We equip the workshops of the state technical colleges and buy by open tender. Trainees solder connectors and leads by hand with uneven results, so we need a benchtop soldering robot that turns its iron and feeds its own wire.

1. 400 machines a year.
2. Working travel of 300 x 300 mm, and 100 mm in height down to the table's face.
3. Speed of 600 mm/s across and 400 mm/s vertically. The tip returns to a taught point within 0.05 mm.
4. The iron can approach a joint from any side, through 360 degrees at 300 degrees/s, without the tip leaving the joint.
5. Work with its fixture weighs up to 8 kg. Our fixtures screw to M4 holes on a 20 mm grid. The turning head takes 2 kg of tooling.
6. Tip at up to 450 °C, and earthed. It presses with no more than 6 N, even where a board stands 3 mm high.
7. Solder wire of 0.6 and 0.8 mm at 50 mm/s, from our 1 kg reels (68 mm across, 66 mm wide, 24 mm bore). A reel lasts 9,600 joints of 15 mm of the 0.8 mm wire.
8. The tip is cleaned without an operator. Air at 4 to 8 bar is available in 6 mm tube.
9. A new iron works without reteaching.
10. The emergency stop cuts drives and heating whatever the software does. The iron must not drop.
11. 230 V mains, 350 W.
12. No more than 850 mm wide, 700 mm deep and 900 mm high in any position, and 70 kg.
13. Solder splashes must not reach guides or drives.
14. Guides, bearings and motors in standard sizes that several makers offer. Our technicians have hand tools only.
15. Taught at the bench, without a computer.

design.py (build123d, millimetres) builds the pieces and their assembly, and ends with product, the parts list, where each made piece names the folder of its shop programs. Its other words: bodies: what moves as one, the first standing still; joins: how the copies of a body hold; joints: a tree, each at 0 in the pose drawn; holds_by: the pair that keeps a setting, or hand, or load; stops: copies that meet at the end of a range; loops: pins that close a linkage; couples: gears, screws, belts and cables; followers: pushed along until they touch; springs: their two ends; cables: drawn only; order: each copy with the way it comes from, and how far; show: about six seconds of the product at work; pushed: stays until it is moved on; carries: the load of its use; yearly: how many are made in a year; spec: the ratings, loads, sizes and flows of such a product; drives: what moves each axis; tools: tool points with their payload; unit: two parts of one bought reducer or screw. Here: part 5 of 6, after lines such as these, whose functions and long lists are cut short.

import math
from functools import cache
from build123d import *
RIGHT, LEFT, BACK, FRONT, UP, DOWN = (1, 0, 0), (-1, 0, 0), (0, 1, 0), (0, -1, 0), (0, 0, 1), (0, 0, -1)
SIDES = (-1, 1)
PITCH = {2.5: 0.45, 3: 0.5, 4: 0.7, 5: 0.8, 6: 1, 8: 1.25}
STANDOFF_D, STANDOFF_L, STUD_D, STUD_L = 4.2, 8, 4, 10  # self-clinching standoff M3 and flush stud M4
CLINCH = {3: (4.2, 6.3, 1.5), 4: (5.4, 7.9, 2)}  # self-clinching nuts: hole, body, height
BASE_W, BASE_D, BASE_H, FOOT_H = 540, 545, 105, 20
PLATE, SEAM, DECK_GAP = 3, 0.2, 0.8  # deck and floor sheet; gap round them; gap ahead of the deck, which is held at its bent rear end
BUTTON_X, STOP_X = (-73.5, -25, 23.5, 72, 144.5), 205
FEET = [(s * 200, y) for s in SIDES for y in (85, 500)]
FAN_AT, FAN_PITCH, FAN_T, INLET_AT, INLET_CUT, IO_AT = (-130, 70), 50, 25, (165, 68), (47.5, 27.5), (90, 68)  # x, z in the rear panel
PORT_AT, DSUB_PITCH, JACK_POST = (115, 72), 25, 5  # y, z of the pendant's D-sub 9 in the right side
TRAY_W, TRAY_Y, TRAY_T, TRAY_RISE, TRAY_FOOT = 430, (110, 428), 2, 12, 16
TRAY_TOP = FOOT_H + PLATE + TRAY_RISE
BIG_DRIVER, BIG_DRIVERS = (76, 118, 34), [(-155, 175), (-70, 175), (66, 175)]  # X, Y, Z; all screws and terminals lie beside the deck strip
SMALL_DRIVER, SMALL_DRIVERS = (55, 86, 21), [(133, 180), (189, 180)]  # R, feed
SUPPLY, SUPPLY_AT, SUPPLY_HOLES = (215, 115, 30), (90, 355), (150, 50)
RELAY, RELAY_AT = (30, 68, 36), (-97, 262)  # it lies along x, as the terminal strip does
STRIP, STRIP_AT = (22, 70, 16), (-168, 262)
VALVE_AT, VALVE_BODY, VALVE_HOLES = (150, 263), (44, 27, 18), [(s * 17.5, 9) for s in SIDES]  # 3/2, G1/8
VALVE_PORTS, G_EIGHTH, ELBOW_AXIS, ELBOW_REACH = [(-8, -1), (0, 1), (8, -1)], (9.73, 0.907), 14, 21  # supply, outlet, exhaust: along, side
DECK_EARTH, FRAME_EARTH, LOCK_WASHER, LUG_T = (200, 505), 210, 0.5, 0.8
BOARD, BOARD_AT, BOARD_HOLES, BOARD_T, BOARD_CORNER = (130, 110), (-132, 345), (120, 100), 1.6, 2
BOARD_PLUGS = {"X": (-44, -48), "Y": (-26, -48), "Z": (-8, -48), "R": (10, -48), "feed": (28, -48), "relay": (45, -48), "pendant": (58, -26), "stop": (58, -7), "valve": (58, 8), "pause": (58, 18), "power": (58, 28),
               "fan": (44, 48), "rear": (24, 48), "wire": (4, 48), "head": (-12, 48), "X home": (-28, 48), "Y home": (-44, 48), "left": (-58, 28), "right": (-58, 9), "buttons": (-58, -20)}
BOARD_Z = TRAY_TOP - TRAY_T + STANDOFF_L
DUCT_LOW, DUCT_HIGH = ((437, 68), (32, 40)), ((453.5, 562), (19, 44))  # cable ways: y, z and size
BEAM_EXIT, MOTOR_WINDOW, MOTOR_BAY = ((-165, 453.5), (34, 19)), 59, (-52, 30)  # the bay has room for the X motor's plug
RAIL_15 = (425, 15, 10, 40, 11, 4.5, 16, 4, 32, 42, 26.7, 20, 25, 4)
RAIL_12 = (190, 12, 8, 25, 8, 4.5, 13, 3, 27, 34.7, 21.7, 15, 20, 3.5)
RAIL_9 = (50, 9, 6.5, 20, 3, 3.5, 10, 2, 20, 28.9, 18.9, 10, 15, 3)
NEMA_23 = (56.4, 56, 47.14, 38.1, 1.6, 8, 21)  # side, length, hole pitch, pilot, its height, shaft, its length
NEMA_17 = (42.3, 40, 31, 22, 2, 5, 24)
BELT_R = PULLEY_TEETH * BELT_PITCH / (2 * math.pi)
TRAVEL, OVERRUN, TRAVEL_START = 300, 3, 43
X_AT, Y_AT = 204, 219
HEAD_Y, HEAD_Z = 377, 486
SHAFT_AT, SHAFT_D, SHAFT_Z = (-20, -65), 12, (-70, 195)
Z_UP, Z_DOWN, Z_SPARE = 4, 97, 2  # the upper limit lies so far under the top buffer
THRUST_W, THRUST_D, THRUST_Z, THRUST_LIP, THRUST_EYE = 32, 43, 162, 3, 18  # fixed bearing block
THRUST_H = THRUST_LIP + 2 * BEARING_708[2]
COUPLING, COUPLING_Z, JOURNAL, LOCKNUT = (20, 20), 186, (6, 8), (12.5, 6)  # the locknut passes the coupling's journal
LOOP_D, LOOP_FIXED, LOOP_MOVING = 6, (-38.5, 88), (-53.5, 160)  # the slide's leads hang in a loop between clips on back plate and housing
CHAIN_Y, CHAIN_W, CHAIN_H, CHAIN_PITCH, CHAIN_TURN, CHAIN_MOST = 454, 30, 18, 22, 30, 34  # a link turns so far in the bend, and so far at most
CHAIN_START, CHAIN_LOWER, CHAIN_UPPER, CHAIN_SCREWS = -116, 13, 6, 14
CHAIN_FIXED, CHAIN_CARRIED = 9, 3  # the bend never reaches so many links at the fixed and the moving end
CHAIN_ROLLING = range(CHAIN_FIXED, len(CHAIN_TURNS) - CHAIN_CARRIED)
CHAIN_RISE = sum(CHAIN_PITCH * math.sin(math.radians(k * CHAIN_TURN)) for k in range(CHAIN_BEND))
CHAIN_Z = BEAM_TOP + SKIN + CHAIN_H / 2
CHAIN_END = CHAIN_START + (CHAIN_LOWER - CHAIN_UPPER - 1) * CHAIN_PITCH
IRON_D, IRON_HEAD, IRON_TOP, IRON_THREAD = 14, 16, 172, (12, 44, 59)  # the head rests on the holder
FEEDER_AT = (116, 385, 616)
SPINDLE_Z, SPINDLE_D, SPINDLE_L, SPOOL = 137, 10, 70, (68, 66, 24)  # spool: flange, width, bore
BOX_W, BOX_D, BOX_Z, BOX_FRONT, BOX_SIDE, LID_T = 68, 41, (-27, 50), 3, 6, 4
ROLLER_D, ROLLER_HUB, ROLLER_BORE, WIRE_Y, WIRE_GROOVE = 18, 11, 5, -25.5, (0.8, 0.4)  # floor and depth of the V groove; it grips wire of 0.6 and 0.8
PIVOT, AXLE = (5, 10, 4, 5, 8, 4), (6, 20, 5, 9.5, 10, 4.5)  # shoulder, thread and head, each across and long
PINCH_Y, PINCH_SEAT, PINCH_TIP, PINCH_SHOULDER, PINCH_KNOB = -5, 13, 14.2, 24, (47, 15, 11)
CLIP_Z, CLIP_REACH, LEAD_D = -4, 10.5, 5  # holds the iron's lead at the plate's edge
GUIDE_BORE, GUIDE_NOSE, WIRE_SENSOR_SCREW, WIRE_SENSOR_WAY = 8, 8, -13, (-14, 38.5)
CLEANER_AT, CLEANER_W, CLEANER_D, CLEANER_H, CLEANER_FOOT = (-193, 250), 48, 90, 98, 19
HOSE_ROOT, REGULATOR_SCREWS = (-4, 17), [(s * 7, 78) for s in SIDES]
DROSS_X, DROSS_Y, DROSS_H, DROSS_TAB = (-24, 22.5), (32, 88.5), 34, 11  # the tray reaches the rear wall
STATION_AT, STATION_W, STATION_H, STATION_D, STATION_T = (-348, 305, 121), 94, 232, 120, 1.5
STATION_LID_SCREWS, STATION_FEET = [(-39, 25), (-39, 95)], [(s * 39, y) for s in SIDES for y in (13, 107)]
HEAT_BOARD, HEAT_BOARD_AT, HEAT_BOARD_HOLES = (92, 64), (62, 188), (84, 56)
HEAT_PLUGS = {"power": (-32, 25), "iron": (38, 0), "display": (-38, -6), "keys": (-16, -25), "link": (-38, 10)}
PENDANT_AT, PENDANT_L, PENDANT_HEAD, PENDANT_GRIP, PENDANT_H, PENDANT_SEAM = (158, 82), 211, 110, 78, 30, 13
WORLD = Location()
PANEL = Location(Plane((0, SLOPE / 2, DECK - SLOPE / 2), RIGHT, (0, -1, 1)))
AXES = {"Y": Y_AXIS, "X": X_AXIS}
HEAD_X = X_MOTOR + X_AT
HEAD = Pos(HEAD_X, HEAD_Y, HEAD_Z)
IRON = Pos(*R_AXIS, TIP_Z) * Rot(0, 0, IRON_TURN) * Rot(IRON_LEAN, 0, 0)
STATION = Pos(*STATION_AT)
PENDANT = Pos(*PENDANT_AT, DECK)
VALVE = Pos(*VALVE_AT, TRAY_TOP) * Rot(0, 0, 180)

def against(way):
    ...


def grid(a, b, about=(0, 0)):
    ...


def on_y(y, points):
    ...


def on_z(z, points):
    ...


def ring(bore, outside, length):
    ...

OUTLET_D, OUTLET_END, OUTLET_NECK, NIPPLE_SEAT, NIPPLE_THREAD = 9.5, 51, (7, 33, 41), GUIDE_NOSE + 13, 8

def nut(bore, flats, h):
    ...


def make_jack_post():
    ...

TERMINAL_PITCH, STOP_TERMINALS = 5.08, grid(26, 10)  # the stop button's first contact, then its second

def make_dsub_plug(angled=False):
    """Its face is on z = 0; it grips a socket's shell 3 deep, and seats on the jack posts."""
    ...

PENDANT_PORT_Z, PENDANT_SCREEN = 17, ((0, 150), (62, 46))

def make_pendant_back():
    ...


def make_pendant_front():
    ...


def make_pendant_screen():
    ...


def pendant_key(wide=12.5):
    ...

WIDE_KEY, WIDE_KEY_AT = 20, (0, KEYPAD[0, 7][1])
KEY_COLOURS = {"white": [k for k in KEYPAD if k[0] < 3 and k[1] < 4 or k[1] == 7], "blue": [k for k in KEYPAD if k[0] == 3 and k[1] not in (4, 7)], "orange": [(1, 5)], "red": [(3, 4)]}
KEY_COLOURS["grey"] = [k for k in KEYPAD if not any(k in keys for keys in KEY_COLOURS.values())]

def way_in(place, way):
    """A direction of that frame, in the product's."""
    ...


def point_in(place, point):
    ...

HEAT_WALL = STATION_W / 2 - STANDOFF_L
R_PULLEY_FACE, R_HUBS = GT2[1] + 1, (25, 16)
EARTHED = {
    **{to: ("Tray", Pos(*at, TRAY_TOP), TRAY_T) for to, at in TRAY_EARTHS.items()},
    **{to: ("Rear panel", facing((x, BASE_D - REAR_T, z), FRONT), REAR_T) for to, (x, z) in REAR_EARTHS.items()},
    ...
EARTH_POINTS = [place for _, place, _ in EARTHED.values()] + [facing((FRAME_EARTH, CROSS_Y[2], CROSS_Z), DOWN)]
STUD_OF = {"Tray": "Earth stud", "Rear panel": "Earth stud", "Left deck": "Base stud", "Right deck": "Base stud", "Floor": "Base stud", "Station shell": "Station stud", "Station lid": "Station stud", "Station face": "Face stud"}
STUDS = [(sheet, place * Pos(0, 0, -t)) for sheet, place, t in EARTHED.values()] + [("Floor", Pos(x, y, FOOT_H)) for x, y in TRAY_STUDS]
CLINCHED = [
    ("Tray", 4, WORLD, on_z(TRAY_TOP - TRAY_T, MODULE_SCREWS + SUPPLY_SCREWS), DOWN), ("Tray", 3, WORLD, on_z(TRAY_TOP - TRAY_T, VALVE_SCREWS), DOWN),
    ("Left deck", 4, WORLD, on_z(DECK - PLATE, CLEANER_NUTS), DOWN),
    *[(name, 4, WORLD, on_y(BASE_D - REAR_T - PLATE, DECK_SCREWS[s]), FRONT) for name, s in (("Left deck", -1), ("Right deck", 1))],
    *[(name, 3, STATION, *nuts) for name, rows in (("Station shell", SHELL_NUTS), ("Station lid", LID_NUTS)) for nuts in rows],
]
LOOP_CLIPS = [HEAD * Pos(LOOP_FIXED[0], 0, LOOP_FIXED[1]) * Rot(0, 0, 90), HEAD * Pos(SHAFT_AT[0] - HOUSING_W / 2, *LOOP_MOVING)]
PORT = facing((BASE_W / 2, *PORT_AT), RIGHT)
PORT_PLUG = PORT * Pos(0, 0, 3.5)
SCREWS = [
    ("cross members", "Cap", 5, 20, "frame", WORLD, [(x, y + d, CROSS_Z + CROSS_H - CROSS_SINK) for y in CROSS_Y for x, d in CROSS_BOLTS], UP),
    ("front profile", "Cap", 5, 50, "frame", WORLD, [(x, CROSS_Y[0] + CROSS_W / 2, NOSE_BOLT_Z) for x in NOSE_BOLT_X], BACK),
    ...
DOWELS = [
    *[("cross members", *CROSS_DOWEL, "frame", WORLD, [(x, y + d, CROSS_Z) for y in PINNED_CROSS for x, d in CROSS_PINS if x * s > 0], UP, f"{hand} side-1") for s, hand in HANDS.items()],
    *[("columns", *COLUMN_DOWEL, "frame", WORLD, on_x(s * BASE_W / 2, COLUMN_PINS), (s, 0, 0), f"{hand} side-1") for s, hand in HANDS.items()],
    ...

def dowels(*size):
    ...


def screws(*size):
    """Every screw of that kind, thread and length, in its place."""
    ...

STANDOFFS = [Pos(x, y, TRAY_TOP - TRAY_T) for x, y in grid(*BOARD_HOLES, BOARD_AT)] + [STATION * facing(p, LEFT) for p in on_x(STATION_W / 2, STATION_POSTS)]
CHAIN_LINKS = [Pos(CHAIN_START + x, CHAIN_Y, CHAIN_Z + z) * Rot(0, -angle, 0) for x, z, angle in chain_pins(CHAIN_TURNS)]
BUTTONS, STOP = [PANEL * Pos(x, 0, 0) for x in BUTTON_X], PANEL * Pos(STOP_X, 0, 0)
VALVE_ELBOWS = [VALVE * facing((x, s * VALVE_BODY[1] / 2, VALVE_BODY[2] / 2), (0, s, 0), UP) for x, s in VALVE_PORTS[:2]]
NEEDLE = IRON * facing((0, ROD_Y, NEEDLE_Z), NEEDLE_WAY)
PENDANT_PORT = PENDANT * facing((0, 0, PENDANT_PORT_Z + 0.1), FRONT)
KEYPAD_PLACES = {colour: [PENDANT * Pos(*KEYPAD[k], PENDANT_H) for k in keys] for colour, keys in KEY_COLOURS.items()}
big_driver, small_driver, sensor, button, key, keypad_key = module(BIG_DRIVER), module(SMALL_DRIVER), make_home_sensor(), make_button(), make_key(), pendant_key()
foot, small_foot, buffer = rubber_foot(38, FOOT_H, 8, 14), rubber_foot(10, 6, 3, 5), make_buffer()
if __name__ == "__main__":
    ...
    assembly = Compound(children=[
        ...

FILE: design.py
        *[PORT * Pos(s * DSUB_PITCH / 2, 0, 1) * make_jack_post() for s in SIDES],  # Jack post
        PENDANT_PORT * make_dsub_plug(),  # Pendant plug-1
        PORT_PLUG * make_dsub_plug(angled=True),  # Angled plug-1
        PENDANT * make_pendant_back(),  # Pendant back-1
        PENDANT * make_pendant_front(),  # Pendant front-1
        PENDANT * Pos(*PENDANT_SCREEN[0], PENDANT_H) * make_pendant_screen(),  # Pendant screen-1
        *[place * keypad_key for place in KEYPAD_PLACES["white"]],  # White key
        *[place * keypad_key for place in KEYPAD_PLACES["blue"]],  # Blue key
        *[place * keypad_key for place in KEYPAD_PLACES["orange"]],  # Orange key
        *[place * keypad_key for place in KEYPAD_PLACES["red"]],  # Red key
        PENDANT * Pos(*WIDE_KEY_AT, PENDANT_H) * pendant_key(WIDE_KEY),  # Wide key-1
        *[place * keypad_key for place in KEYPAD_PLACES["grey"]],  # Grey key
        *[Pos(x, y, FOOT_H) * foot for x, y in FEET],  # Foot
        *[Pos(x, y, FOOT_H + PLATE) * nut(8, 13, 6.8) for x, y in FEET],  # Foot nut
        *[STATION * Pos(x, y, 0) * small_foot for x, y in STATION_FEET],  # Station foot
        *[place * ring(3, STANDOFF_D, STANDOFF_L) for place in STANDOFFS],  # Standoff
        *dowels(3, 10),  # Dowel 3x10
        *dowels(3, 16),  # Dowel 3x16
        *dowels(4, 16),  # Dowel 4x16
        *dowels(5, 16),  # Dowel 5x16
        *dowels(6, 20),  # Dowel 6x20
        *screws("Cap", 2.5, 8),  # Cap screw M2.5x8
        *screws("Cap", 3, 6),  # Cap screw M3x6
        *screws("Cap", 3, 8),  # Cap screw M3x8
        *screws("Cap", 3, 10),  # Cap screw M3x10
        *screws("Cap", 3, 12),  # Cap screw M3x12
        *screws("Cap", 3, 16),  # Cap screw M3x16
        *screws("Cap", 3, 22),  # Cap screw M3x22
        *screws("Cap", 4, 10),  # Cap screw M4x10
        *screws("Cap", 4, 12),  # Cap screw M4x12
        *screws("Cap", 4, 16),  # Cap screw M4x16
        *screws("Cap", 4, 20),  # Cap screw M4x20
        *screws("Cap", 4, 25),  # Cap screw M4x25
        *screws("Cap", 4, 30),  # Cap screw M4x30
        *screws("Cap", 5, 12),  # Cap screw M5x12
        *screws("Cap", 5, 16),  # Cap screw M5x16
        *screws("Cap", 5, 20),  # Cap screw M5x20
        *screws("Cap", 5, 50),  # Cap screw M5x50
        *screws("Cap", 6, 16),  # Cap screw M6x16
        *screws("Cap", 6, 20),  # Cap screw M6x20
        *screws("Cap", 6, 25),  # Cap screw M6x25
        *screws("Cap", 8, 20),  # Cap screw M8x20
        *screws("Countersunk", 3, 8),  # Countersunk screw M3x8
        *screws("Countersunk", 3, 12),  # Countersunk screw M3x12
        *screws("Pan", 3, 5),  # Pan screw M3x5
        *screws("Pan", 3, 6),  # Pan screw M3x6
        *screws("Pan", 3, 8),  # Pan screw M3x8
        *screws("Pan", 3, 10),  # Pan screw M3x10
        *screws("Pan", 3, 12),  # Pan screw M3x12
        *screws("Pan", 4, 6),  # Pan screw M4x6
        *screws("Pan", 4, 8),  # Pan screw M4x8
        *screws("Pan", 4, 10),  # Pan screw M4x10
        *screws("Pan", 4, 12),  # Pan screw M4x12
        *screws("Pan", 4, 20),  # Pan screw M4x20
        *screws("Pan", 4, 30),  # Pan screw M4x30
        *screws("Set", 3, 3),  # Set screw M3x3
        *screws("Set", 3, 4),  # Set screw M3x4
        *screws("Set", 3, 5),  # Set screw M3x5
        *screws("Set", 3, 6),  # Set screw M3x6
        *screws("Set", 4, 8),  # Set screw M4x8
        *screws("Set", 4, 10),  # Set screw M4x10
    ])


# ================================================================ the product
def named(piece, first=1, last=None):
    return [f"{piece}-{k}" for k in range(first, (last or first) + 1)]


def one(*pieces):
    return [f"{piece}-1" for piece in pieces]


def copies_by_row(table):
    """The copies of each row of pieces and their places."""
    counts, rows = {}, []
    for piece, points in table:
        counts[piece] = counts.get(piece, 0) + len(points)
        rows.append(named(piece, counts[piece] - len(points) + 1, counts[piece]))
    return rows


SCREW_COPIES = copies_by_row((f"{kind} screw M{m}x{length}", points) for _, kind, m, length, _, _, points, _ in SCREWS)
CLINCH_COPIES = copies_by_row((f"Clinch nut M{m}", points) for _, m, _, points, _ in CLINCHED)

DOWEL_COPIES = copies_by_row((f"Dowel {row[1]}x{row[2]}", row[6]) for row in DOWELS)
STUD_COPIES = [copy for copies in copies_by_row((STUD_OF[sheet], [place]) for sheet, place in STUDS) for copy in copies]
FLOOR_STUDS = STUD_COPIES[len(EARTHED):]
STANDARD = {"Cap": "ISO4762", "Pan": "ISO7045", "Countersunk": "ISO10642", "Set": "ISO4026"}
PROFILE, BAR, ALLOY_SHEET, SHEET, STAINLESS = "aluminium 6063-T6", "aluminium 6061-T6", "aluminium 5052-H32", "steel DC01", "stainless steel 304"
SATIN, GREY, WHITE, BLACK = "#c3c3cf anodised", "#c8c8d4 paint", "#dcdadf paint", "#141416 paint"
MADE = [
    (PROFILE, SATIN, "Left side, Right side, Front profile, Left column, Right column, Beam, Beam cover, Y bed, Y cover, Saddle, X carriage, R housing, Feeder box"),
    (BAR, "aluminium", "Table, Idler bracket, Idler, Belt jaw, Belt backing, Back plate, Bottom plate, Thrust block, Z motor plate, Z slide, Z shelf, Chain ledge, "
     "Shaft clamp, Mount plate, Cross plate, Iron holder, Collar, Spool plate, Spindle, Spool keeper, Feeder lid, Feeder floor, Lever, Shaft cap, Shaft spacer, Flag spacer, Stop block"),
    ("mild steel S235", "zinc steel", "Front cross member, Cross member"),
    (ALLOY_SHEET, SATIN, "Column cap"),
    (ALLOY_SHEET, "aluminium", "Thrust cap, Splash shield"),
    ("mild steel S235", GREY, "Station hanger"),
    (SHEET, GREY, "Deck strip, Left deck, Right deck, Floor, Rear panel, Motor guard, Chain channel"),
    (SHEET, WHITE, "Head cover, Head lid, Hood, Feeder bracket, Station shell, Station lid"),
    (SHEET, BLACK, "Cleaner body, Cleaner left side, Cleaner right side, Baffle, Station face"),
    ("galvanised steel DX51D", "zinc steel", "Tray, Supply plate"),
    (STAINLESS, "stainless steel", "Front end plate, Y end plate, Hook, Axis flag, R flag, Stop dog, Z flag, Needle link, Dross tray, Tray end"),
    ("stainless steel 303", "stainless steel", "Needle rod, Rod clamp, Needle clamp, Pinch screw"),
    ("hardened shaft steel", "polished steel", "Shaft"),
    ("steel C45", "steel", "Drive roller, Pinch roller"),
    ("brass C360", "brass", "Feed gear"),
    ("phosphor bronze", "bronze", "Guide bush"),
    ("acetal (POM)", "white plastic", "Inlet guide, Outlet guide"),
    ("acrylic", "clear", "Window"),
    ("TPU", "black plastic", "Stop pad"),
    ("spring steel", "steel", "Float spring, Pinch spring"),
    ("FR4", "green plastic", "Motion board, Heater board"),
]


def thread(male, d, start, end, pitch=None):
    return {"male": male, "d": d, "pitch": pitch or PITCH[d], "from": list(start), "to": list(end)}


def tapped_holes(m, points, way, depth):
    return [thread(False, m, p, [a + depth * b for a, b in zip(p, way)]) for p in points]


def stud(d, start, end, pitch=None):
    return [thread(True, d, (0, 0, start), (0, 0, end), pitch)]


def bought(name, material, finish, grams, threads=None):
    return {"bought": name, "material": material, "finish": finish, "grams": grams, **({"threads": threads} if threads else {})}


def panel_nut(d, pitch, h, grams):
    return bought(f"thin panel nut M{d}x{pitch}", "brass", "nickel", grams, [thread(False, d, (0, 0, 0), (0, 0, h), pitch)])


def block_holes(size):
    return tapped_holes(3, on_z(size[6], grid(*size[11:13])), DOWN, size[13])


def pulley_hole(z, bore, outside):
    return [thread(False, 3, (x * outside / 2, y * outside / 2, z), (x * bore / 2, y * bore / 2, z)) for x, y, _ in (BACK, RIGHT)]


AXIS_MOTOR, SMALL_MOTOR = "stepper motor NEMA 23 x 56, 1.2 N m, 2.8 A", "stepper motor NEMA 17 x 40, 0.42 N m, 1.5 A"
Z_DRIVE, R_DRIVE = AXIS_MOTOR + ", with spring brake 24 V 6 W, 0.32 N m, shut without current", SMALL_MOTOR + ", socket on the end face"
SOLDERING_IRON, TEACH_PENDANT = "robot soldering iron 24 V 150 W with thermocouple and earthed tip", "teach pendant 5 V, RS-422"
STOP_BUTTON, JOINTED_HOSE, DRAG_CHAIN = "emergency stop button 22 mm, two closed contacts, 10 A", "jointed air hose 1/4 inch with tap and nozzle", "drag chain 14 x 24, R38, 25 links that open, with end brackets and cable tie combs"
BALL_SCREW, THRUST_BEARING, SOLDER = "ball screw 1220 with flanged nut", "angular contact bearing 708, paired", "solder wire 0.8 mm on its bobbin, 1 kg"
NEMA_17_HOLES = tapped_holes(3, on_z(0, grid(NEMA_17[2], NEMA_17[2])), DOWN, 4.5)
BOUGHT = {
    "Axis motor": bought(AXIS_MOTOR, "steel", "black paint", 680),
    "Axis motor shaft": bought(AXIS_MOTOR, "steel", "steel", 9),
    "Brake motor": bought(Z_DRIVE, "steel", "black paint", 820),
    "Brake motor shaft": bought(Z_DRIVE, "steel", "steel", 7),
    "R motor": bought(R_DRIVE, "steel", "black paint", 280, NEMA_17_HOLES),
    "R motor shaft": bought(R_DRIVE, "steel", "steel", 4),
    "Small motor": bought(SMALL_MOTOR, "steel", "black paint", 280, NEMA_17_HOLES),
    "Small motor shaft": bought(SMALL_MOTOR, "steel", "steel", 4),
    "Axis rail": bought("profile rail MGN15 x 425", "steel", "steel", 450),
    "Axis block": bought("profile rail block MGN15C", "steel", "steel", 59, block_holes(RAIL_15)),
    "Z rail": bought("profile rail MGN12 x 190", "steel", "steel", 124),
    "Z block": bought("profile rail block MGN12C", "steel", "steel", 34, block_holes(RAIL_12)),
    "Iron rail": bought("profile rail MGN9 x 50", "steel", "steel", 18),
    "Iron block": bought("profile rail block MGN9C", "steel", "steel", 16, block_holes(RAIL_9)),
    "Axis pulley": bought("timing pulley HTD 3M, 20 teeth, 15 wide, bore 8, without hub", "aluminium", "aluminium", 10, pulley_hole(0, NEMA_23[5], 2 * BELT_R - 3)),
    "Axis belt": bought("timing belt HTD 900-3M-15", "rubber", "black rubber", 32),
    "Shaft pulley": bought("timing pulley GT2, 60 teeth, 6 wide, bore 12", "aluminium", "aluminium", 32, pulley_hole(R_PULLEY_FACE / 2 + 4.5, SHAFT_D, R_HUBS[0])),
    "R motor pulley": bought("timing pulley GT2, 20 teeth, 6 wide, bore 5", "aluminium", "aluminium", 6, pulley_hole(R_PULLEY_FACE / 2 + 4.5, NEMA_17[5], R_HUBS[1])),
    "R belt": bought("timing belt GT2 180 x 6", "rubber", "black rubber", 1.5),
    **{f"{use} {part} ring": {"bought": f"BEARING {size}"} for use, size in (("Idler", 685), ("Tail", 686), ("Shaft", 6001)) for part in ("inner", "outer")},
    "Thrust inner ring": bought(THRUST_BEARING, "steel", "steel", 4),
    "Thrust outer ring": bought(THRUST_BEARING, "steel", "steel", 9),
    "Idler spacer": bought("spacer ring 5 x 7 x 1.5", "steel", "steel", 0.2),
    "Circlip": {**bought("external circlip DIN 471, 12 mm", "spring steel", "blackened steel", 0.6), "flexible": True},
    "Guide circlip": {**bought("external circlip DIN 471, 8 mm", "spring steel", "blackened steel", 0.2), "flexible": True},
    "Thrust shim": bought("shim ring DIN 988, 16 x 22", "steel", "steel", 0.4),
    "Shaft shim": bought("shim ring DIN 988, 20 x 28", "steel", "steel", 0.7),
    "Wave washer": {**bought("wave spring washer for bearing 6001, 27.6 x 23 x 0.3, 40 N", "spring steel", "steel", 0.43), "flexible": True},
    "Ball screw": bought(BALL_SCREW, "steel", "steel", 150, stud(8, THRUST_Z + THRUST_H, COUPLING_Z, 1)),
    "Ball nut": bought(BALL_SCREW, "steel", "steel", 130),
    "Locknut": bought("bearing locknut M8x1", "steel", "blackened steel", 4, [thread(False, 8, (0, 0, 0), (0, 0, LOCKNUT[1]), 1)]),
    "Coupling": bought("slit clamp coupling 20 x 20, bores 6 and 8", "aluminium", "aluminium", 14),
    "Buffer": bought("polyurethane buffer 8 x 10, 95 Shore A, M3 inside", "TPU", "black plastic", 1, tapped_holes(3, [(0, 0, 0)], UP, 5)),
    "Home sensor": bought("slotted photo sensor 24 V 15 mA, NPN", "PC", "black plastic", 2),
    "Cable bush": bought("ribbed rubber cable bush for a 7 mm hole, bore 3", "rubber", "black rubber", 0.3),
    "Lead clip": bought("nylon P-clip for 5 mm cable, M3", "PA6", "black plastic", 0.4),
    "Loop clip": bought("nylon P-clip for 6 mm cable, M3", "PA6", "black plastic", 0.5),
    "Beam grommet": {**bought("oval rubber grommet 34 x 19, 4 mm panel", "rubber", "black rubber", 1), "flexible": True},
    "Ledge grommet": {**bought("oval rubber grommet 46 x 30, 8 mm panel", "rubber", "black rubber", 2), "flexible": True},
    "Wire sensor": bought("inductive ring sensor 24 V 10 mA, NPN", "PBT-GF30", "black plastic", 4, tapped_holes(3, [(WIRE_SENSOR_SCREW, 0, 0)], DOWN, 6)),
    **{f"Chain {part}": bought(DRAG_CHAIN, "PA6", "black plastic", grams) for part, grams in (("run", 37), ("link", 4), ("end", 13))},
    "Iron handle": bought(SOLDERING_IRON, "stainless steel", "stainless steel", 85, stud(*IRON_THREAD, 1)),
    "Iron sleeve": bought(SOLDERING_IRON, "stainless steel", "stainless steel", 25, [thread(False, IRON_THREAD[0], *[(0, 0, z) for z in IRON_THREAD[:0:-1]], 1)]),
    "Iron heater": bought(SOLDERING_IRON, "stainless steel", "steel", 5),
    "Iron tip": bought(SOLDERING_IRON, "copper", "dark grey steel", 7),
    "Needle": bought("solder feed needle for 0.6 and 0.8 wire, with clamp nut for 4 mm tube", "stainless steel", "stainless steel", 5),
    "Tube nipple": bought("solder feed nipple M4, with crimped sleeve for 4 mm tube", "stainless steel", "stainless steel", 3, stud(4, OUTLET_END, OUTLET_END - NIPPLE_THREAD)),
    "Thumb screw": bought("knurled thumb screw M3x8", "stainless steel", "stainless steel", 2.4, stud(3, 0, -8)),
    "Guide pin": bought("clevis pin ISO 2341 A, 3 x 30", "stainless steel", "stainless steel", 1.8),
    "Lever pivot": bought("precision shoulder screw 5 x 10, M4 x 5", "steel", "blackened steel", 4, stud(PIVOT[2], 0, -PIVOT[3])),
    "Roller axle": bought("shoulder screw 6 x 20, M5, ISO 7379", "steel", "steel", 8, stud(AXLE[2], 0, -AXLE[3])),
    "Bobbin": bought(SOLDER, "PS", "#1f9a48 plastic", 32),
    "Solder": bought(SOLDER, "tin", "tin", 930),
    "Hose": bought(JOINTED_HOSE, "acetal (POM)", "#1c2a9c plastic", 22, [thread(True, 10, (HOSE_ROOT[0], 0, HOSE_ROOT[1]), (HOSE_ROOT[0], 8, HOSE_ROOT[1]), 1)]),
    "Nozzle": bought(JOINTED_HOSE, "acetal (POM)", "#e8641e plastic", 2),
    "Hose tap": bought(JOINTED_HOSE, "acetal (POM)", "#e8641e plastic", 0.3),
    "Hose elbow": bought("push-in elbow M10x1 inside, 6 mm tube, swivelling, 10 bar", "brass", "nickel", 16, [thread(False, 10, (0, 0, 0), (0, 0, 8), 1)]),
    "Valve elbow": bought("push-in elbow G1/8, 6 mm tube, swivelling, 10 bar", "brass", "nickel", 13, stud(G_EIGHTH[0], 0, -6, G_EIGHTH[1])),
    "Regulator": bought("filter regulator 0.05 to 0.85 MPa, 6 mm push-in ports", "zinc", "black plastic", 210, tapped_holes(3, on_y(0, REGULATOR_SCREWS), BACK, 7)),
    "Air valve": bought("pneumatic solenoid valve 3/2, G1/8, 24 V 3 W, closed at rest", "aluminium", "aluminium", 106,
                        [thread(False, G_EIGHTH[0], *[(x, s * (VALVE_BODY[1] / 2 - depth), VALVE_BODY[2] / 2) for depth in (0, 8)], G_EIGHTH[1]) for x, s in VALVE_PORTS]),
    "Axis driver": bought("stepper driver 24 V, 4.2 A, with brake output", "aluminium", "black paint", 280),
    "Small driver": bought("stepper driver 24 V, 2.2 A", "aluminium", "black paint", 100),
    "Stop relay": bought("power relay on its socket, two closing contacts 20 A, coil 24 V 1 W with diode", "PC", "black plastic", 65),
    "Terminal strip": bought("terminal strip, 8 ways, 25 A", "PA6", "black plastic", 32),
    "Power supply": bought("enclosed power supply 230 V to 24 V 350 W", "aluminium", "aluminium", 760, tapped_holes(4, on_z(0, grid(*SUPPLY_HOLES)), UP, 5)),
    "Earth lug": bought("crimp ring terminal M4", "copper", "tin", 1),
    "Warning sign": bought("self-adhesive warning sign ISO 7010 W017, hot surface, 50 mm", "PVC", "#f4c20c plastic", 0.3),
    "Fan": bought("fan 60 x 25, 24 V 2 W", "PBT-GF30", "black plastic", 55),
    "Mains inlet": bought("IEC C14 inlet with switch and 4 A fuse, 250 V 10 A, for 2 mm sheet", "PA6", "black plastic", 28),
    "Station inlet": bought("IEC C14 inlet with switch and 3.15 A fuse, 250 V 10 A, for 1.5 mm sheet", "PA6", "black plastic", 28),
    "Heater supply": bought("open power supply 230 V to 24 V 200 W", "FR4", "green plastic", 190),
    "Rocker switch": bought("rocker switch 250 V 6 A", "PA6", "#d8261c plastic", 5),
    "Display": bought("LCD module 128 x 64, 3.3 V, serial", "glass", "#3c4c50 plastic", 26),
    "Station key": bought("push button 8 mm, 24 V 0.1 A", "ABS", "#e6d22a plastic", 2, stud(8, 0, -8, 0.75)),
    "Key nut": panel_nut(8, 0.75, 2, 0.6),
    "Panel button": bought("metal push button 19 mm, 24 V 2 A", "stainless steel", "chrome", 24, stud(19, 0, -16, 1)),
    "Button nut": panel_nut(19, 1, 3, 3.4),
    "Stop body": bought(STOP_BUTTON, "zinc", "chrome", 30, stud(22, 0, -16, 1)),
    "Stop head": bought(STOP_BUTTON, "PC", "#d8404c plastic", 16),
    "Stop contacts": bought(STOP_BUTTON, "PA6", "black plastic", 30),
    "Stop nut": panel_nut(22, 1, 3, 4),
    **{f"{use} socket": bought("GX12 panel socket, 4 pins, 5 A", "zinc", "nickel", 8, stud(12, 9, -9, 1)) for use in ("Deck", "Link")},
    **{f"{use} socket nut": panel_nut(12, 1, 2, 1) for use in ("Deck", "Link")},
    **{f"{use} plug": bought("GX12 cable plug, 4 pins, 5 A", "zinc", "nickel", 12, [thread(False, 12, (0, 0, 4.5), (0, 0, 9), 1)]) for use in ("Deck", "Link")},
    **{f"{use} socket": bought("GX16 panel socket, 7 pins, 5 A", "zinc", "nickel", 13, stud(16, 9, -9, 1)) for use in ("Rear", "Hood")},
    **{f"{use} socket nut": panel_nut(16, 1, 2.5, 2.4) for use in ("Rear", "Hood")},
    "Iron plug": bought("GX16 cable plug, 7 pins, 5 A", "zinc", "nickel", 20, [thread(False, 16, (0, 0, 4.5), (0, 0, 9), 1)]),
    "Pendant socket": bought("D-sub 9 panel socket", "steel", "nickel", 7),
    "Jack post": bought("D-sub jack post, 4-40 inside, M3 x 6 outside", "brass", "nickel", 1, stud(3, 0, -6)),
    "Pendant plug": bought("moulded D-sub 9 plug of the pendant's cable, with thumb screws", "PVC", "#f08030 plastic", 20),
    "Angled plug": bought("moulded right-angle D-sub 9 plug of the pendant's cable, with thumb screws", "PVC", "#f08030 plastic", 16),
    "Pendant back": bought(TEACH_PENDANT, "ABS", "#e8642c plastic", 130),
    "Pendant front": bought(TEACH_PENDANT, "ABS", "#26242c plastic", 220),
    "Pendant screen": bought(TEACH_PENDANT, "glass", "#8c8c98 plastic", 10),
    **{f"{colour} key": bought(TEACH_PENDANT, "silicone", f"{shade} plastic", 0.15) for colour, shade in (("White", "#e4e4ec"), ("Wide", "#e4e4ec"), ("Blue", "#5c9cd8"), ("Orange", "#e08858"), ("Red", "#d8484c"), ("Grey", "#707080"))},
    "Foot": bought("rubber foot 38 x 20 with M8 stud", "rubber", "black rubber", 38, stud(8, 0, 14)),
    "Lock washer": bought("serrated (star) lock washer DIN 6798 M4", "spring steel", "zinc steel", 0.12),
    "Grommet": {**bought("rubber grommet for a 12 mm hole, 12 x 6, 3 mm panel", "rubber", "black rubber", 1), "flexible": True},
    **{f"{use} nut": {"bought": "ISO4032 M4"} for use in ("Earth", "Tray", "Fan")},
    **{f"{use} stud": {"bought": f"STUD M{STUD_D}x{STUD_L}", "finish": finish} for use, finish in (("Earth", "zinc steel"), ("Base", GREY), ("Station", WHITE), ("Face", BLACK))},
    **{f"Clinch nut M{m}": {"bought": f"CLINCH M{m}"} for m in CLINCH},
    "Foot nut": {"bought": "ISO4032 M8"},
    "Station foot": bought("rubber foot 10 x 6 with M3 stud", "rubber", "black rubber", 0.9, stud(3, 0, 5)),
    "Standoff": {"bought": "STANDOFF M3x8"},
    **{f"Dowel {d}x{length}": bought(f"hardened and ground dowel pin {d} x {length}, steel, pressed end u6, free end h6", "hardened steel, 60 HRC", "ground steel", round(0.0061 * d * d * length, 1)) for _, d, length, *_ in DOWELS},
    **{f"{kind} screw M{m}x{length}": {"bought": f"{STANDARD[kind]} M{m}x{length}", "finish": "blackened steel" if kind in ("Cap", "Set") and m < 6 else "nickel"} for _, kind, m, length, *_ in SCREWS},
}
PIECES = {piece: {"folder": piece.lower().replace(" ", "_"), "material": material, "finish": finish} for material, finish, pieces in MADE for piece in pieces.split(", ")}
PIECES["Pinch screw"]["threads"] = stud(5, PINCH_SHOULDER, PINCH_KNOB[0] - 2)
PIECES["Feeder box"]["threads"] = tapped_holes(5, [(BOX_W / 2, PINCH_Y, 0)], LEFT, BOX_SIDE)
PIECES["Outlet guide"]["threads"] = tapped_holes(4, [(0, 0, OUTLET_END)], DOWN, NIPPLE_THREAD)

BODIES = {
    "frame": [],
    "table": one("Saddle", "Table", "Belt jaw", "Belt backing", "Axis flag") + named("Axis block", 1, 4),
    "head": named("Belt jaw", 2) + named("Belt backing", 2) + named("Axis flag", 2) + named("Axis block", 5, 8) + named("Guide circlip", 1, 2)
    + named("Home sensor", 3) + named("Buffer", 1, 3) + named("Thrust outer ring", 1, 2) + named("Iron plug", 2)
    + one("X carriage", "Back plate", "Bottom plate", "Guide bush", "Thrust block", "Thrust cap", "Z motor plate", "Brake motor", "Head cover", "Head lid", "Warning sign", "Chain ledge", "Hood", "Z rail", "Hood socket", "Hood socket nut",
          "Tail outer ring", "Chain end", "Feeder bracket", "Spool plate", "Small motor", "Spindle", "Feeder box", "Feeder lid", "Feeder floor", "Window", "Pinch spring", "Inlet guide", "Outlet guide", "Tube nipple", "Wire sensor",
          "Lever pivot", "Bobbin", "Solder", "Spool keeper", "Cable bush", "Lead clip", "Loop clip", "Ledge grommet", "Thrust shim"),
    **{f"link {k + 1}": named("Chain link", k + 1 - CHAIN_FIXED) for k in CHAIN_ROLLING},
    **{f"{a} rotor": named("Axis motor shaft", k) + named("Axis pulley", k) for k, a in enumerate("YX", 1)},
    **{f"{a} idler": named("Idler", k) + named("Idler outer ring", 2 * k - 1, 2 * k) for k, a in enumerate("YX", 1)},
    "Z rotor": named("Thrust inner ring", 1, 2) + one("Brake motor shaft", "Coupling", "Ball screw", "Locknut", "Tail inner ring"),
    "slide": named("Z block", 1, 2) + named("Shaft outer ring", 1, 2) + named("Home sensor", 4) + named("Loop clip", 2)
    + one("Z slide", "R housing", "Wave washer", "Shaft shim", "Z shelf", "Z flag", "Ball nut", "R motor", "R belt"),
    "R rotor": one("R motor shaft", "R motor pulley"),
    "spindle": named("Shaft inner ring", 1, 2) + named("Iron rail", 1, 2) + one("Shaft", "Shaft spacer", "Flag spacer", "Shaft cap", "R flag", "Circlip", "Shaft pulley", "Shaft clamp", "Mount plate", "Splash shield", "Float spring"),
    "dog": one("Stop dog"),
    "iron": named("Iron block", 1, 2)
    + one("Cross plate", "Guide pin", "Iron holder", "Collar", "Needle rod", "Rod clamp", "Needle clamp", "Needle link", "Iron handle", "Iron sleeve", "Iron heater", "Iron tip", "Needle", "Thumb screw"),
    "feed rotor": one("Small motor shaft", "Drive roller", "Feed gear"),
    "pinch screw": one("Pinch screw"),
    "lever": one("Lever", "Roller axle"),
    "pinch roller": named("Feed gear", 2) + one("Pinch roller"),
}
for row, copies in zip(SCREWS + DOWELS, SCREW_COPIES + DOWEL_COPIES):
    BODIES[row[4]] += copies


def hinge(name, on, moves, place, point=(0, 0, 0), way=UP, **more):
    return {"name": name, "type": "hinge", "on": on, "moves": moves, "at": point_in(place, point), "axis": way_in(place, way), **more}


def slide(name, on, moves, place, point, way, limits):
    return {"name": name, "type": "slide", "on": on, "moves": moves, "at": point_in(place, point), "axis": way_in(place, way), "range": limits}


RANGES = {a: [TRAVEL_START - OVERRUN - at, TRAVEL_START + TRAVEL + OVERRUN - at] for a, at in (("Y", Y_AT), ("X", X_AT))}
RANGES["Z"] = [-Z_DOWN - OVERRUN, Z_UP + Z_SPARE]
PINCH_HOME = round(360 * (PINCH_SEAT - PINCH_TIP) / PITCH[5])  # its tip is on the lever


# ---------------------------------------------------------------- order of assembly
def put(copies, way=UP, travel=60):
    return {"put": copies, "from": list(way), "travel": travel}


def fit(*jobs, travel=0):
    """The steps that drive in the screws of those jobs."""
    return [put(copies, way_in(row[5], row[7]), travel or row[3] + 10) for job in jobs for row, copies in zip(SCREWS, SCREW_COPIES) if row[0] == job]


def pin(job):
    """The steps that press in the dowels of that job."""
    return [put(copies, way_in(row[5], row[7]), row[2] + 20) for row, copies in zip(DOWELS, DOWEL_COPIES) if row[0] == job]


def group(name, steps, way=UP, travel=100):
    return [{"group": name, "steps": steps}, put([f"@{name}"], way, travel)]


def first(*copies):
    return {"put": list(copies)}


def bearing(use, k=1):
    return named(f"{use} inner ring", k) + named(f"{use} outer ring", k)


def sheet_steps(sheet):
    """The sheet gets its clinch nuts and its earth studs, and each stud its lug."""
    steps = [first(f"{sheet}-1"), *[put(copies, way_in(row[2], row[4]), 5) for row, copies in zip(CLINCHED, CLINCH_COPIES) if row[0] == sheet]]
    for k, (name, place, _) in enumerate(EARTHED.values()):
        if name == sheet:
            steps += [put([STUD_COPIES[k]], way_in(place, DOWN), 15), *[put(named(piece, k + 1), way_in(place, UP), 12) for piece in ("Lock washer", "Earth lug", "Earth nut")]]
    return steps


def axis_steps(a, k, bed, carriage):
    out, along = way_in(AXES[a], UP), way_in(AXES[a], RIGHT)
    idler = [first(f"Idler-{k}"), put(bearing("Idler", 2 * k), out, 20), put(named("Idler spacer", 2 * k - 1), against(out), 20), put(bearing("Idler", 2 * k - 1), against(out), 20)]
    bracket = [first(f"Idler bracket-{k}"), put(named("Idler spacer", 2 * k), against(out), 20), *group(f"{a} idler", idler, against(out), 30), *fit(f"{a} idler")]
    return [
        first(bed), put(named("Axis motor", k) + named("Axis motor shaft", k), against(out), 80), *fit(f"{a} motor"),
        *group(f"{a} pulley", [first(f"Axis pulley-{k}"), *fit(f"{a} pulley")], out, 30),
        put(named("Axis rail", 2 * k - 1, 2 * k), out, 30), *fit(f"{a} rails"),
        put(named("Axis block", 4 * k - 3, 4 * k - 2), along, 400), put(named("Axis block", 4 * k - 1, 4 * k), along, 400),
        put(named("Home sensor", k), out, 30), *fit(f"{a} sensor"), *group(f"{a} bracket", bracket, out, 40), *fit(f"{a} bracket"),
        {"put": named("Axis belt", k), "in_place": "threaded"},  # the endless belt is looped over the idler before its bracket is screwed down
        put(named("Belt jaw", k) + named("Belt backing", k), out, 30),
        *group(f"{a} carriage", [first(carriage), put(named("Axis flag", k), against(out), 20), *fit(f"{a} flag")], out, 50), *fit(f"{a} carriage"),
        *[put(named(piece, 4 * k - 3, 4 * k), out, 30) for piece in ("Stop block", "Stop pad")], *fit(f"{a} stops"),
    ]


PANEL_OUT = way_in(PANEL, UP)
IRON_UP, IRON_FRONT, IRON_RIGHT = (way_in(IRON, way) for way in (UP, FRONT, RIGHT))
TRAY_STEPS = [
    *sheet_steps("Tray"), put(named("Standoff", 1, 4), DOWN, 20), *group("supply", [first("Supply plate-1"), put(one("Power supply")), *fit("supply")]),
    *group("valve", [first("Air valve-1"), *[put(named("Valve elbow", k), way_in(place, UP), 15) for k, place in enumerate(VALVE_ELBOWS, 1)]]),
    put(named("Axis driver", 1, 3) + named("Small driver", 1, 2) + one("Stop relay", "Terminal strip")), *fit("modules"), put(one("Motion board")), *fit("motion board"),
]
BASE_STEPS = [
    first("Left side-1", "Right side-1"), *pin("cross members"), *pin("columns"), put(one("Front cross member") + named("Cross member", 1, 2)), *fit("cross members"),
    *[put(named(piece, len(EARTH_POINTS)), DOWN, 12) for piece in ("Lock washer", "Earth lug")], *fit("frame earth"),
    *group("front", [
        first("Front profile-1"), put(named("Panel button", 1, 5), PANEL_OUT, 45), put(named("Button nut", 1, 5), against(PANEL_OUT), 36),
        put(one("Stop body", "Stop head"), PANEL_OUT, 30), put(one("Stop nut"), against(PANEL_OUT), 15), put(one("Stop contacts"), against(PANEL_OUT), 20),
        put(named("Front end plate", 1), LEFT), put(named("Front end plate", 2), RIGHT), *fit("front end plates")], FRONT), *fit("front profile"),
    *group("floor", [first("Floor-1"), put(FLOOR_STUDS, DOWN, 15), put(named("Foot", 1, 4), DOWN), put(named("Foot nut", 1, 4)), *group("tray", TRAY_STEPS), put(named("Tray nut", 1, 4))], DOWN), *fit("floor"),
    put(one("Pendant socket"), RIGHT, 20), put(named("Jack post", 1, 2), RIGHT, 15),
    *group("rear", [*sheet_steps("Rear panel"), put(one("Fan"), FRONT), *fit("fan"), put(named("Fan nut", 1, 4), FRONT),
                    put(one("Mains inlet", "Rear socket", "Link socket"), BACK), put(one("Rear socket nut", "Link socket nut"), FRONT)], BACK),
    *fit("rear panel"), *pin("Y bed"), put(one("Deck strip")),
    *group("left deck", [*sheet_steps("Left deck"), put(named("Deck socket", 1)), put(named("Deck socket nut", 1), DOWN), put(named("Grommet", 1, 2))]),
    *group("right deck", [*sheet_steps("Right deck"), put(named("Deck socket", 2)), put(named("Deck socket nut", 2), DOWN)]), *fit("deck"),
]
BRIDGE_STEPS = [
    *group("Y axis", axis_steps("Y", 1, "Y bed-1", "Saddle-1")), *fit("Y bed"),
    put(one("Y cover")), put(named("Y end plate", 1), FRONT), put(named("Y end plate", 2), BACK), *fit("Y end plates"), put(one("Table")), *fit("table"),
    put(one("Left column"), LEFT), *fit("Left column"), *group("X axis", [*axis_steps("X", 2, "Beam-1", "X carriage-1"), *pin("beam")], RIGHT), *fit("Left beam end"),
    put(one("Right column"), RIGHT), *fit("Right column", "Right beam end"),
    put(one("Beam cover"), FRONT), *fit("beam cover"), put(one("Motor guard"), BACK), *fit("motor guard"), put(named("Column cap", 1, 2)), *fit("column caps"),
    put(one("Hook"), RIGHT), *fit("hook"), put(one("Beam grommet", "Chain channel")), *fit("chain channel"), put(one("Chain run")), *fit("chain run"),
]
HOUSING_STEPS = [
    first("R housing-1"), *pin("R stop"), put(one("Shaft shim"), DOWN), put(one("Wave washer"), DOWN), put(bearing("Shaft", 2), DOWN), put(one("Shaft spacer"), DOWN), put(bearing("Shaft", 1), DOWN, 20),
    put(named("Home sensor", 4)), *fit("R sensor"), put(one("Z shelf"), DOWN), *fit("Z shelf"), put(one("Z flag")), *fit("Z flag"),
    *group("shaft", [first("Shaft-1"), put(one("Circlip"), UP, 80)], DOWN, 100), *[put(one(piece)) for piece in ("Flag spacer", "Stop dog", "R flag", "Shaft cap")], *fit("shaft cap"),
]
HEAD_STEPS = [
    *pin("back plate"), put(one("Back plate"), FRONT), *fit("back plate"), put(one("Chain ledge"), BACK), *fit("chain ledge"), put(one("Ledge grommet")),
    put(one("Z rail"), FRONT), *fit("Z rail"), put(named("Z block", 1), UP, 120), put(named("Z block", 2), UP, 120), put(named("Home sensor", 3), FRONT), *fit("Z sensor"),
    put(one("Z slide"), FRONT), *fit("Z slide"), *group("R housing", HOUSING_STEPS, FRONT), *fit("R housing"),
    put(named("Loop clip", 1), FRONT, 15), put(named("Loop clip", 2), LEFT, 15), *fit("head clip", "slide clip"),
    *group("R motor", [first("R motor-1", "R motor shaft-1"), put(one("R motor pulley"), DOWN, 30), *fit("R motor pulley")], UP, 60), *fit("R motor"), put(one("Shaft pulley"), DOWN, 210), *fit("shaft pulley"),
    {"put": one("R belt"), "in_place": "threaded"}, put(one("Ball screw", "Ball nut"), DOWN, 110), *fit("ball nut"),
    *group("thrust block", [first("Thrust block-1"), put(one("Thrust shim"), UP, 25), put(bearing("Thrust", 1), UP, 25), put(bearing("Thrust", 2), UP, 25), put(one("Thrust cap")), *fit("thrust cap")]),
    *pin("Thrust block"), *fit("thrust block"), put(one("Locknut"), UP, 30),
    *group("bottom plate", [first("Bottom plate-1"), put(one("Guide bush") + named("Buffer", 1, 2)), *fit("bush and buffers"), put(bearing("Tail"), UP, 30)], DOWN, 90), *pin("Bottom plate"), *fit("bottom plate"),
    *group("Z motor plate", [first("Z motor plate-1"), put(named("Buffer", 3), DOWN), *fit("top buffer")]), *pin("Z motor plate"), *fit("Z motor plate"),
    *group("Z motor", [first("Brake motor-1", "Brake motor shaft-1"), put(one("Coupling"), DOWN, 30)]), *fit("Z motor"),
    put(one("Chain end"), UP, 120), *fit("chain end"), *[{"put": BODIES[f"link {k + 1}"], "in_place": "opened"} for k in CHAIN_ROLLING],
    *group("hood", [first("Hood-1"), put(one("Hood socket"), RIGHT, 20), put(one("Hood socket nut"), LEFT, 20)], UP, 120), *fit("hood"), put(named("Iron plug", 2), RIGHT, 20),
    *group("head cover", [first("Head cover-1"), put(one("Head lid")), put(one("Warning sign"), FRONT, 20)], FRONT, 120), *fit("head cover"),
]
IRON_STEPS = [
    *group("iron mount", [
        first("Mount plate-1"), put(named("Iron rail", 1, 2), IRON_FRONT), *fit("iron rails"), put(named("Iron block", 1, 2), against(IRON_UP)),
        *group("shaft clamp", [first("Shaft clamp-1"), *pin("shaft clamp")], IRON_FRONT), *fit("shaft clamp"),
        *group("cross plate", [first("Cross plate-1"), put(one("Iron holder"), IRON_FRONT), *fit("iron holder")], IRON_FRONT), *fit("cross plate"),
        put(one("Splash shield"), against(IRON_UP)), *fit("splash shield"),
        put(one("Float spring"), IRON_FRONT), put(one("Guide pin"), IRON_UP), *fit("guide pin"), put(one("Iron handle", "Iron heater"), IRON_UP, 160), *fit("iron")], DOWN, 40),
    *fit("clamp on the shaft"), put(one("Iron tip"), against(IRON_UP), 40), put(one("Iron sleeve"), against(IRON_UP), 70),
    put(one("Collar"), against(IRON_UP), 95), *fit("collar"), put(one("Needle rod"), against(IRON_UP), 50), *fit("needle rod"),
    *group("needle", [first("Rod clamp-1", "Needle clamp-1"), put(one("Needle link"), IRON_FRONT), *fit("needle link")], against(IRON_UP), 30), *fit("rod clamp"),
    put(one("Needle"), way_in(NEEDLE, UP), 45), put(one("Thumb screw"), IRON_RIGHT, 20),
]
FEEDER_STEPS = [
    first("Spool plate-1"), put(one("Cable bush"), FRONT, 20), put(one("Small motor", "Small motor shaft"), BACK), *fit("feed motor"),
    *group("drive roller", [first("Drive roller-1"), put(named("Feed gear", 1), BACK, 20)], FRONT), *fit("drive roller"),
    *group("lever", [first("Lever-1"), *group("pinch roller", [first("Pinch roller-1"), put(named("Feed gear", 2), BACK, 20)], FRONT), put(one("Roller axle"), FRONT)], RIGHT),
    put(one("Lever pivot"), FRONT), put(one("Pinch spring"), RIGHT),
    *group("feeder lid", [first("Feeder lid-1"), put(one("Wire sensor"), DOWN), *fit("wire sensor"), put(one("Inlet guide")), put(named("Guide circlip", 1), DOWN, 45)], FRONT),
    *group("feeder floor", [first("Feeder floor-1"), put(one("Outlet guide"), DOWN), put(named("Guide circlip", 2), UP, 25), put(one("Tube nipple"), DOWN)], FRONT), *fit("lid and floor"),
    *group("feeder box", [first("Feeder box-1"), put(one("Window"), BACK, 45)], FRONT), *fit("feeder box"), put(one("Pinch screw"), RIGHT),
    put(one("Spindle"), FRONT), *fit("spindle"), put(one("Spool keeper"), FRONT), *fit("keeper"), put(one("Lead clip"), LEFT, 15), *fit("lead clip"),
]
STATION_STEPS = [
    *sheet_steps("Station shell"), put(named("Standoff", 5, 12), RIGHT, 20), put(one("Heater supply", "Heater board"), LEFT, 100), *fit("heater electrics"),
    put(one("Station inlet") + named("Rear socket", 2) + named("Link socket", 2), BACK), put(named("Rear socket nut", 2) + named("Link socket nut", 2), FRONT, 20),
    *group("station lid", sheet_steps("Station lid"), LEFT), *fit("station lid"),
    put(named("Station foot", 1, 4), DOWN),
    *group("station face", [*sheet_steps("Station face"), put(one("Display"), BACK), put(one("Rocker switch") + named("Station key", 1, 3), FRONT), put(named("Key nut", 1, 3), BACK)], FRONT), *fit("station face"),
    put(one("Station hanger"), RIGHT), *fit("station hanger"),
]
CLEANER_STEPS = [
    first("Cleaner body-1"), put(one("Baffle"), LEFT), put(one("Cleaner left side"), LEFT), put(one("Cleaner right side"), RIGHT),
]
PENDANT_COPIES = one("Pendant back", "Pendant front", "Pendant screen", "Wide key") + [copy for colour, keys in KEY_COLOURS.items() for copy in named(f"{colour.title()} key", 1, len(keys))]
ORDER = [
    *BASE_STEPS, *BRIDGE_STEPS, *HEAD_STEPS, *IRON_STEPS,
    put(one("Feeder bracket"), RIGHT), *fit("feeder bracket"), *group("feeder", FEEDER_STEPS, FRONT, 200), *fit("spool plate"),
    {"put": one("Bobbin", "Solder"), "path": [[0, 0, (SPOOL[2] - SPINDLE_D) / 2], [0, -100, 0]]},
    *group("cleaner", CLEANER_STEPS), *fit("cleaner"), put(one("Regulator"), BACK), *fit("regulator", travel=100),
    put(one("Hose", "Nozzle", "Hose tap"), FRONT), {"put": one("Hose elbow"), "path": [[0, DROSS_Y[0] + 10, 0], [-CLEANER_W, 0, 0]]},
    *group("dross tray", [first("Dross tray-1"), put(named("Tray end", 1, 2))], LEFT, 60),
    *group("station", STATION_STEPS, LEFT), *fit("station"), put(one("Iron plug") + named("Link plug", 1, 2), BACK), put(one("Deck plug")),
    put(PENDANT_COPIES), put(one("Pendant plug"), FRONT, 20), put(one("Angled plug"), RIGHT, 20),
]


# ---------------------------------------------------------------- cables and tubes
def laid(d, corners, body="frame", place=WORLD):
    """Points and directions along straight runs, bent round the corners at three diameters and more."""
    points = [Vector(*point_in(place, p)) for p in corners]
    runs = [b - a for a, b in zip(points, points[1:])]
    marks = [(points[0], runs[0])]
    for corner, before, after in zip(points[1:], runs, runs[1:]):
        reach = min(3.5 * d * math.tan(math.radians(before.get_angle(after)) / 2) + 1, 0.48 * before.length, 0.48 * after.length)
        marks += [(corner - before.normalized() * reach, before), (corner + after.normalized() * reach, after)]
    return [[body, [round(v, 2) for v in p], [round(v, 3) for v in way.normalized()]] for p, way in [*marks, (points[-1], runs[-1])]]


def hung(points, body):
    """A free curve through the points between the first and the last."""
    return [[body, list(p), [round(v, 3) for v in (Vector(b) - Vector(a)).normalized()]] for a, p, b in zip(points, points[1:], points[2:])]


def cable(d, finish, *stretches):
    return {"d": d, "finish": finish, "through": [mark for stretch in stretches for mark in stretch]}


def over(d, finish, start, end, level, *between):
    """Up from one terminal in the base, along that level, and down to another."""
    return cable(d, finish, laid(d, [start, (*start[:2], level), *on_z(level, between), (*end[:2], level), end]))


def terminal(size, at, k, along=BACK):
    return (*[p + TERMINAL_PITCH * k * way for p, way in zip(at, along)], TRAY_TOP + size[2] - 2)


def relay_terminal(k):
    return terminal(RELAY, RELAY_AT, k, RIGHT)


def strip_terminal(k):
    return terminal(STRIP, STRIP_AT, k, RIGHT)


def supply_terminal(k):
    return (SUPPLY_AT[0] + SUPPLY[0] / 2 - 8, SUPPLY_AT[1] + 9.5 * k, TRAY_TOP + TRAY_T + 14)


def board_plug(name, aside=0):
    """aside: along the plug's row of pins."""
    x, y = BOARD_PLUGS[name]
    dx, dy = (0, aside) if abs(x) > BOARD[1] / 2 else (aside, 0)
    return (BOARD_AT[0] + x + dx, BOARD_AT[1] + y + dy, BOARD_Z + BOARD_T + 2)


def from_board(name, level, *corners):
    return [board_plug(name), (*board_plug(name)[:2], level), *corners]


def motor_plug(place, size):
    return point_in(place, (size[0] / 2 + 3, 0, 7 - size[1]))

def lug_end(name, beyond=0):
    return point_in(dict(zip([*EARTHED, "frame"], EARTH_POINTS))[name], (0, 18 + beyond, LOCK_WASHER + 2.5))


def bond(start, end, *between, place=WORLD):
    """An earth wire from one lug to another."""
    return cable(2.5, EARTH, laid(2.5, [lug_end(start), lug_end(start, 10), *[point_in(place, p) for p in between], lug_end(end, 10), lug_end(end)]))


def heater_plug(name):
    return (HEAT_WALL - BOARD_T - 2, HEAT_BOARD_AT[0] + HEAT_PLUGS[name][0], HEAT_BOARD_AT[1] - HEAT_PLUGS[name][1])


JACKET, SIGNAL, LIVE, NEUTRAL, EARTH, PLUS, AIR = "black rubber", "grey plastic", "brown plastic", "blue plastic", "#a8c020 plastic", "red plastic", "#3a78d0 plastic"
DRIVERS = {a: (size, at) for names, size, places in ((("X", "Y", "Z"), BIG_DRIVER, BIG_DRIVERS), (("R", "feed"), SMALL_DRIVER, SMALL_DRIVERS)) for a, at in zip(names, places)}
RISER_X, EXIT_X, OVER_MOTOR = -BASE_W / 2 - 18, BEAM_EXIT[0][0], 577
LANES, THIN_LANES, THIN_LIFT = [CHAIN_Y - 9.4 + 4.4 * k for k in range(4)] + [CHAIN_Y + 8.8], (CHAIN_Y - 2.8, CHAIN_Y + 1.6), 3.5  # side by side in the chain; two thin cables lie on top


def in_chain(y, lift=0):
    """Through each link that rolls, and out of the moving end."""
    mark = lambda body, k, along: [body, point_in(CHAIN_LINKS[k], (along, y - CHAIN_Y, lift)), way_in(CHAIN_LINKS[k], RIGHT)]
    return [mark("frame", CHAIN_FIXED - 1, CHAIN_PITCH / 2), *[mark(f"link {k + 1}", k, CHAIN_PITCH / 2) for k in CHAIN_ROLLING], mark("head", CHAIN_ROLLING.stop, CHAIN_PITCH / 2)]


def through_chain(d, y, lift, corners):
    """Along the chain and on from its moving end; the corners are in the head's frame."""
    lane = (y - HEAD_Y, CHAIN_Z + CHAIN_RISE - lift - HEAD_Z)
    return in_chain(y, lift) + laid(d, [(CHAIN_END - HEAD_X, *lane), (corners[0][0], *lane), *corners], "head", HEAD)


def to_head(k, start, corners):
    """One of four cables side by side: through the left column and the beam, and along the chain."""
    low, high = DUCT_LOW[0][0] - 6 + 4.3 * k, DUCT_HIGH[0][0] - 6.6 + 4.4 * k
    return laid(4, [*start, (-225, low, 62), (RISER_X, low, 62), (RISER_X, low, 150), (RISER_X, high, 480), (RISER_X, high, OVER_MOTOR), (EXIT_X - 19, high, OVER_MOTOR), (EXIT_X + 12, high, CHAIN_Z),
                    (CHAIN_START, LANES[k], CHAIN_Z)]) + through_chain(4, LANES[k], 0, corners)


def thin_to_head(k, start, corners):
    """One of two thin cables that go the same way."""
    low, y, z = DUCT_LOW[0][0] + 8 + 3 * k, THIN_LANES[k], OVER_MOTOR + THIN_LIFT
    return laid(2.5, [*start, (-225, low, 70), (RISER_X - 3.5, low, 70), (RISER_X - 3.5, y, 480), (RISER_X - 3.5, y, z), (EXIT_X - 20, y, z), (EXIT_X + 11, y, CHAIN_Z + THIN_LIFT),
                      (CHAIN_START, y, CHAIN_Z + THIN_LIFT)]) + through_chain(2.5, y, THIN_LIFT, corners)


def from_driver(a, level, k=0):
    start = terminal(*DRIVERS[a], k)
    return [start, (*start[:2], level), (-205, 262, level), (-212, 400, level)]


def in_clip(k, aside, z):
    """A point over or under the eye of that loop clip, in the head's frame."""
    x, y, _ = point_in(HEAD.inverse() * LOOP_CLIPS[k], (-LOOP_D / 2 - 1, CLIP_REACH, 0))
    return (x + aside, y, z)


def to_slide(d, aside, corners):
    """From the fixed clip, round the hanging loop, and on from the slide's clip; 139 of lead lie between clips that are 88 apart at most."""
    bottom = [(a + b) / 2 for a, b in zip(*[in_clip(k, aside, LOOP_FIXED[1] - 26) for k in (0, 1)])]
    return [["head", point_in(HEAD, bottom), list(FRONT)], *laid(d, [in_clip(1, aside, LOOP_MOVING[1] - 4), *corners], "slide", HEAD)]


def to_stop(k, colour, start, d=1.6):
    """A single wire to that terminal of the stop button."""
    (x, y), level = STOP_TERMINALS[k], 88 + 2 * k
    return cable(d, colour, laid(d, [start, (*start[:2], level), (30, 250, level), (STOP_X + x, 240, level), (STOP_X + x, 100, 68 + y), *[point_in(STOP, (x, y, z)) for z in (-62, -45)]]))


IRON_END, NEEDLE_END = point_in(IRON, (0, 0, IRON_TOP)), point_in(NEEDLE, (0, 0, 20))
WIRE_AT = (FEEDER_AT[0], FEEDER_AT[1] + WIRE_Y)
LEAD_LOOP = [(77.5, 399.5, 607), (78.5, 384, 582), (100, 372, 550), (119, 362, 517), (129, 350, 480), (124, 338, 453), (94, 324, 435), (60, 312, 440), (28, 300, 458), (-3, 292, 474), (-22, 288, 473), (-30, 288, 457)]
TUBE_LOOP = [(*WIRE_AT, 544), (113, 352, 524), (103, 335, 501), (92, 310, 481), (102, 285, 478), (133, 275, 481), (167, 272, 473), (206, 270, 450), (227, 268, 416), (231, 266, 377), (217, 264, 338),
             (182, 262, 308), (134, 258, 294), (82, 254, 299), (34, 248, 314), (0, 241, 325), (-19, 243, 324), (-26, 255, 315)]
PENDANT_LEAD = [(158, 44, 142), (153, 15, 140), (160, -6, 122), (174, -12, 90), (183, -12, 59), (191, -10, 32), (197, 6, 13), (215, 42, 3), (242, 85, 3), (268, 110, 7), (282, 115, 25), (284.5, 115, 45)]
VALVE_PLUG = point_in(VALVE, (VALVE_BODY[0] / 2 + 46, 0, VALVE_BODY[2] + 12))
VALVE_IN, VALVE_OUT = (point_in(place, (ELBOW_REACH, 0, ELBOW_AXIS)) for place in VALVE_ELBOWS)
INLET_Y, INLET_BACK = BASE_D - 24, STATION_D - 24

# 230 V, 2 A: fused, switched inlet to the 24 V supply. Its earth has a stud of its own on the rear panel; from four more go the wires to the tray with floor and supply, the frame, and both halves of the deck.
# 24 V, 14.6 A: supply to the terminal strip; from there 1 A to the motion board, and 10 A through the stop relay's first contact to the five drivers.
# The relay's coil circuit: the board's 24 V, the stop button's first contact, the coil, the board's MOSFET. So the button cuts all drives whatever the board does; its second contact goes to an input.
# The relay's second contact closes the link cable to the temperature controller, whose heater relay drops with it.
# The link cable's two free pins take the board's pause signal (MOSFET): the heater waits while the axes accelerate.
# X, Y and Z motors, 2.8 A, each on a 4.2 A driver; R and feed motors, 1.5 A, each on a 2.2 A driver; four cores each. Step, direction and enable come from the board.
# The Z brake, 24 V 0.25 A, is on the Z driver's brake output; it shuts when the driver loses power, and holds 100 N at the slide.
# 24 V from the board: four home sensors and the wire sensor (inputs), five buttons, two deck sockets and the rear socket (inputs), fan and air valve (MOSFETs).
# 5 V, 1 A, from the board's converter: the pendant, by the D-sub socket, with a TVS array on each pair; 3.3 V from that for the controller.
# The leads of the stop input, the head's sensors, the pendant and the station's keys end in JST PH plugs, the other small ones in XH: on each board, plugs that fit each other have the same pin-out.
# Temperature controller: its own inlet, 230 V, 1 A, through the rocker switch to a 24 V, 8.3 A supply; its board switches the 150 W heater and reads the thermocouple by the iron's cable.
# An 8 A fuse and a relay lie in series with the heater; a comparator of its own drops the relay when the iron is too hot or the thermocouple is open.
# The iron's own lead plugs in at the hood. The heater's 6.25 A take two pins a pole; the seventh pin earths the tip. Inlet, lid, face and tip each have their earth stud in the shell.
# Air, 0.4 to 0.8 MPa: the shop's tube goes into the regulator's free port; from there to the valve, which the board opens, and to the hose.
CABLES = [
    *[cable(2.5, colour, laid(2.5, [(INLET_AT[0] + dx, INLET_Y, 74), (INLET_AT[0] + dx, 490, 74), (*supply_terminal(k)[:2], 74), supply_terminal(k)])) for colour, dx, k in ((LIVE, 14, 4), (NEUTRAL, 0, 3))],
    cable(2.5, EARTH, laid(2.5, [(INLET_AT[0] + 7, INLET_Y, 60), (INLET_AT[0] + 7, 500, 60), (200, 510, 86), lug_end("mains", 20), lug_end("mains")])),
    bond("to tray", "tray", (215, 522, 80), (215, 440, 56), (215, 292, 56)),
    bond("to frame", "frame", (228, 522, 82), (226, 440, 82), (226, 410, 86)),
    bond("to right deck", "right deck", (124, 520, 86), (160, 480, 80), (170, 474, 105)),
    bond("to left deck", "left deck", (-196, 520, 86), (-170, 480, 80), (-176, 474, 105)),
    cable(2.5, EARTH, laid(2.5, [lug_end("supply"), lug_end("supply", 10), (190, 291, 74), (*supply_terminal(2)[:2], 74), supply_terminal(2)])),
    over(3.5, PLUS, supply_terminal(-3), strip_terminal(3), 78), over(3.5, JACKET, supply_terminal(0), strip_terminal(-1), 78),
    over(4, JACKET, strip_terminal(-3), board_plug("power"), 72), over(5, JACKET, strip_terminal(4), relay_terminal(3), 90),
    *[over(4, JACKET, relay_terminal(k - 4), terminal(*DRIVERS[a], -4), 96, (DRIVERS[a][1][0] + 18, 230)) for k, a in enumerate(DRIVERS)],
    *[over(3.5, SIGNAL, board_plug(a), terminal(*DRIVERS[a], 4), 82, (DRIVERS[a][1][0], 250 + 4 * k)) for k, a in enumerate(DRIVERS)],
    to_stop(0, PLUS, board_plug("relay", -1.25)), to_stop(1, PLUS, relay_terminal(1)), over(1.6, JACKET, relay_terminal(2), board_plug("relay", 1.25), 84),
    *[to_stop(k, SIGNAL, board_plug("stop", aside), 1.4) for k, aside in ((2, -1), (3, 1))],
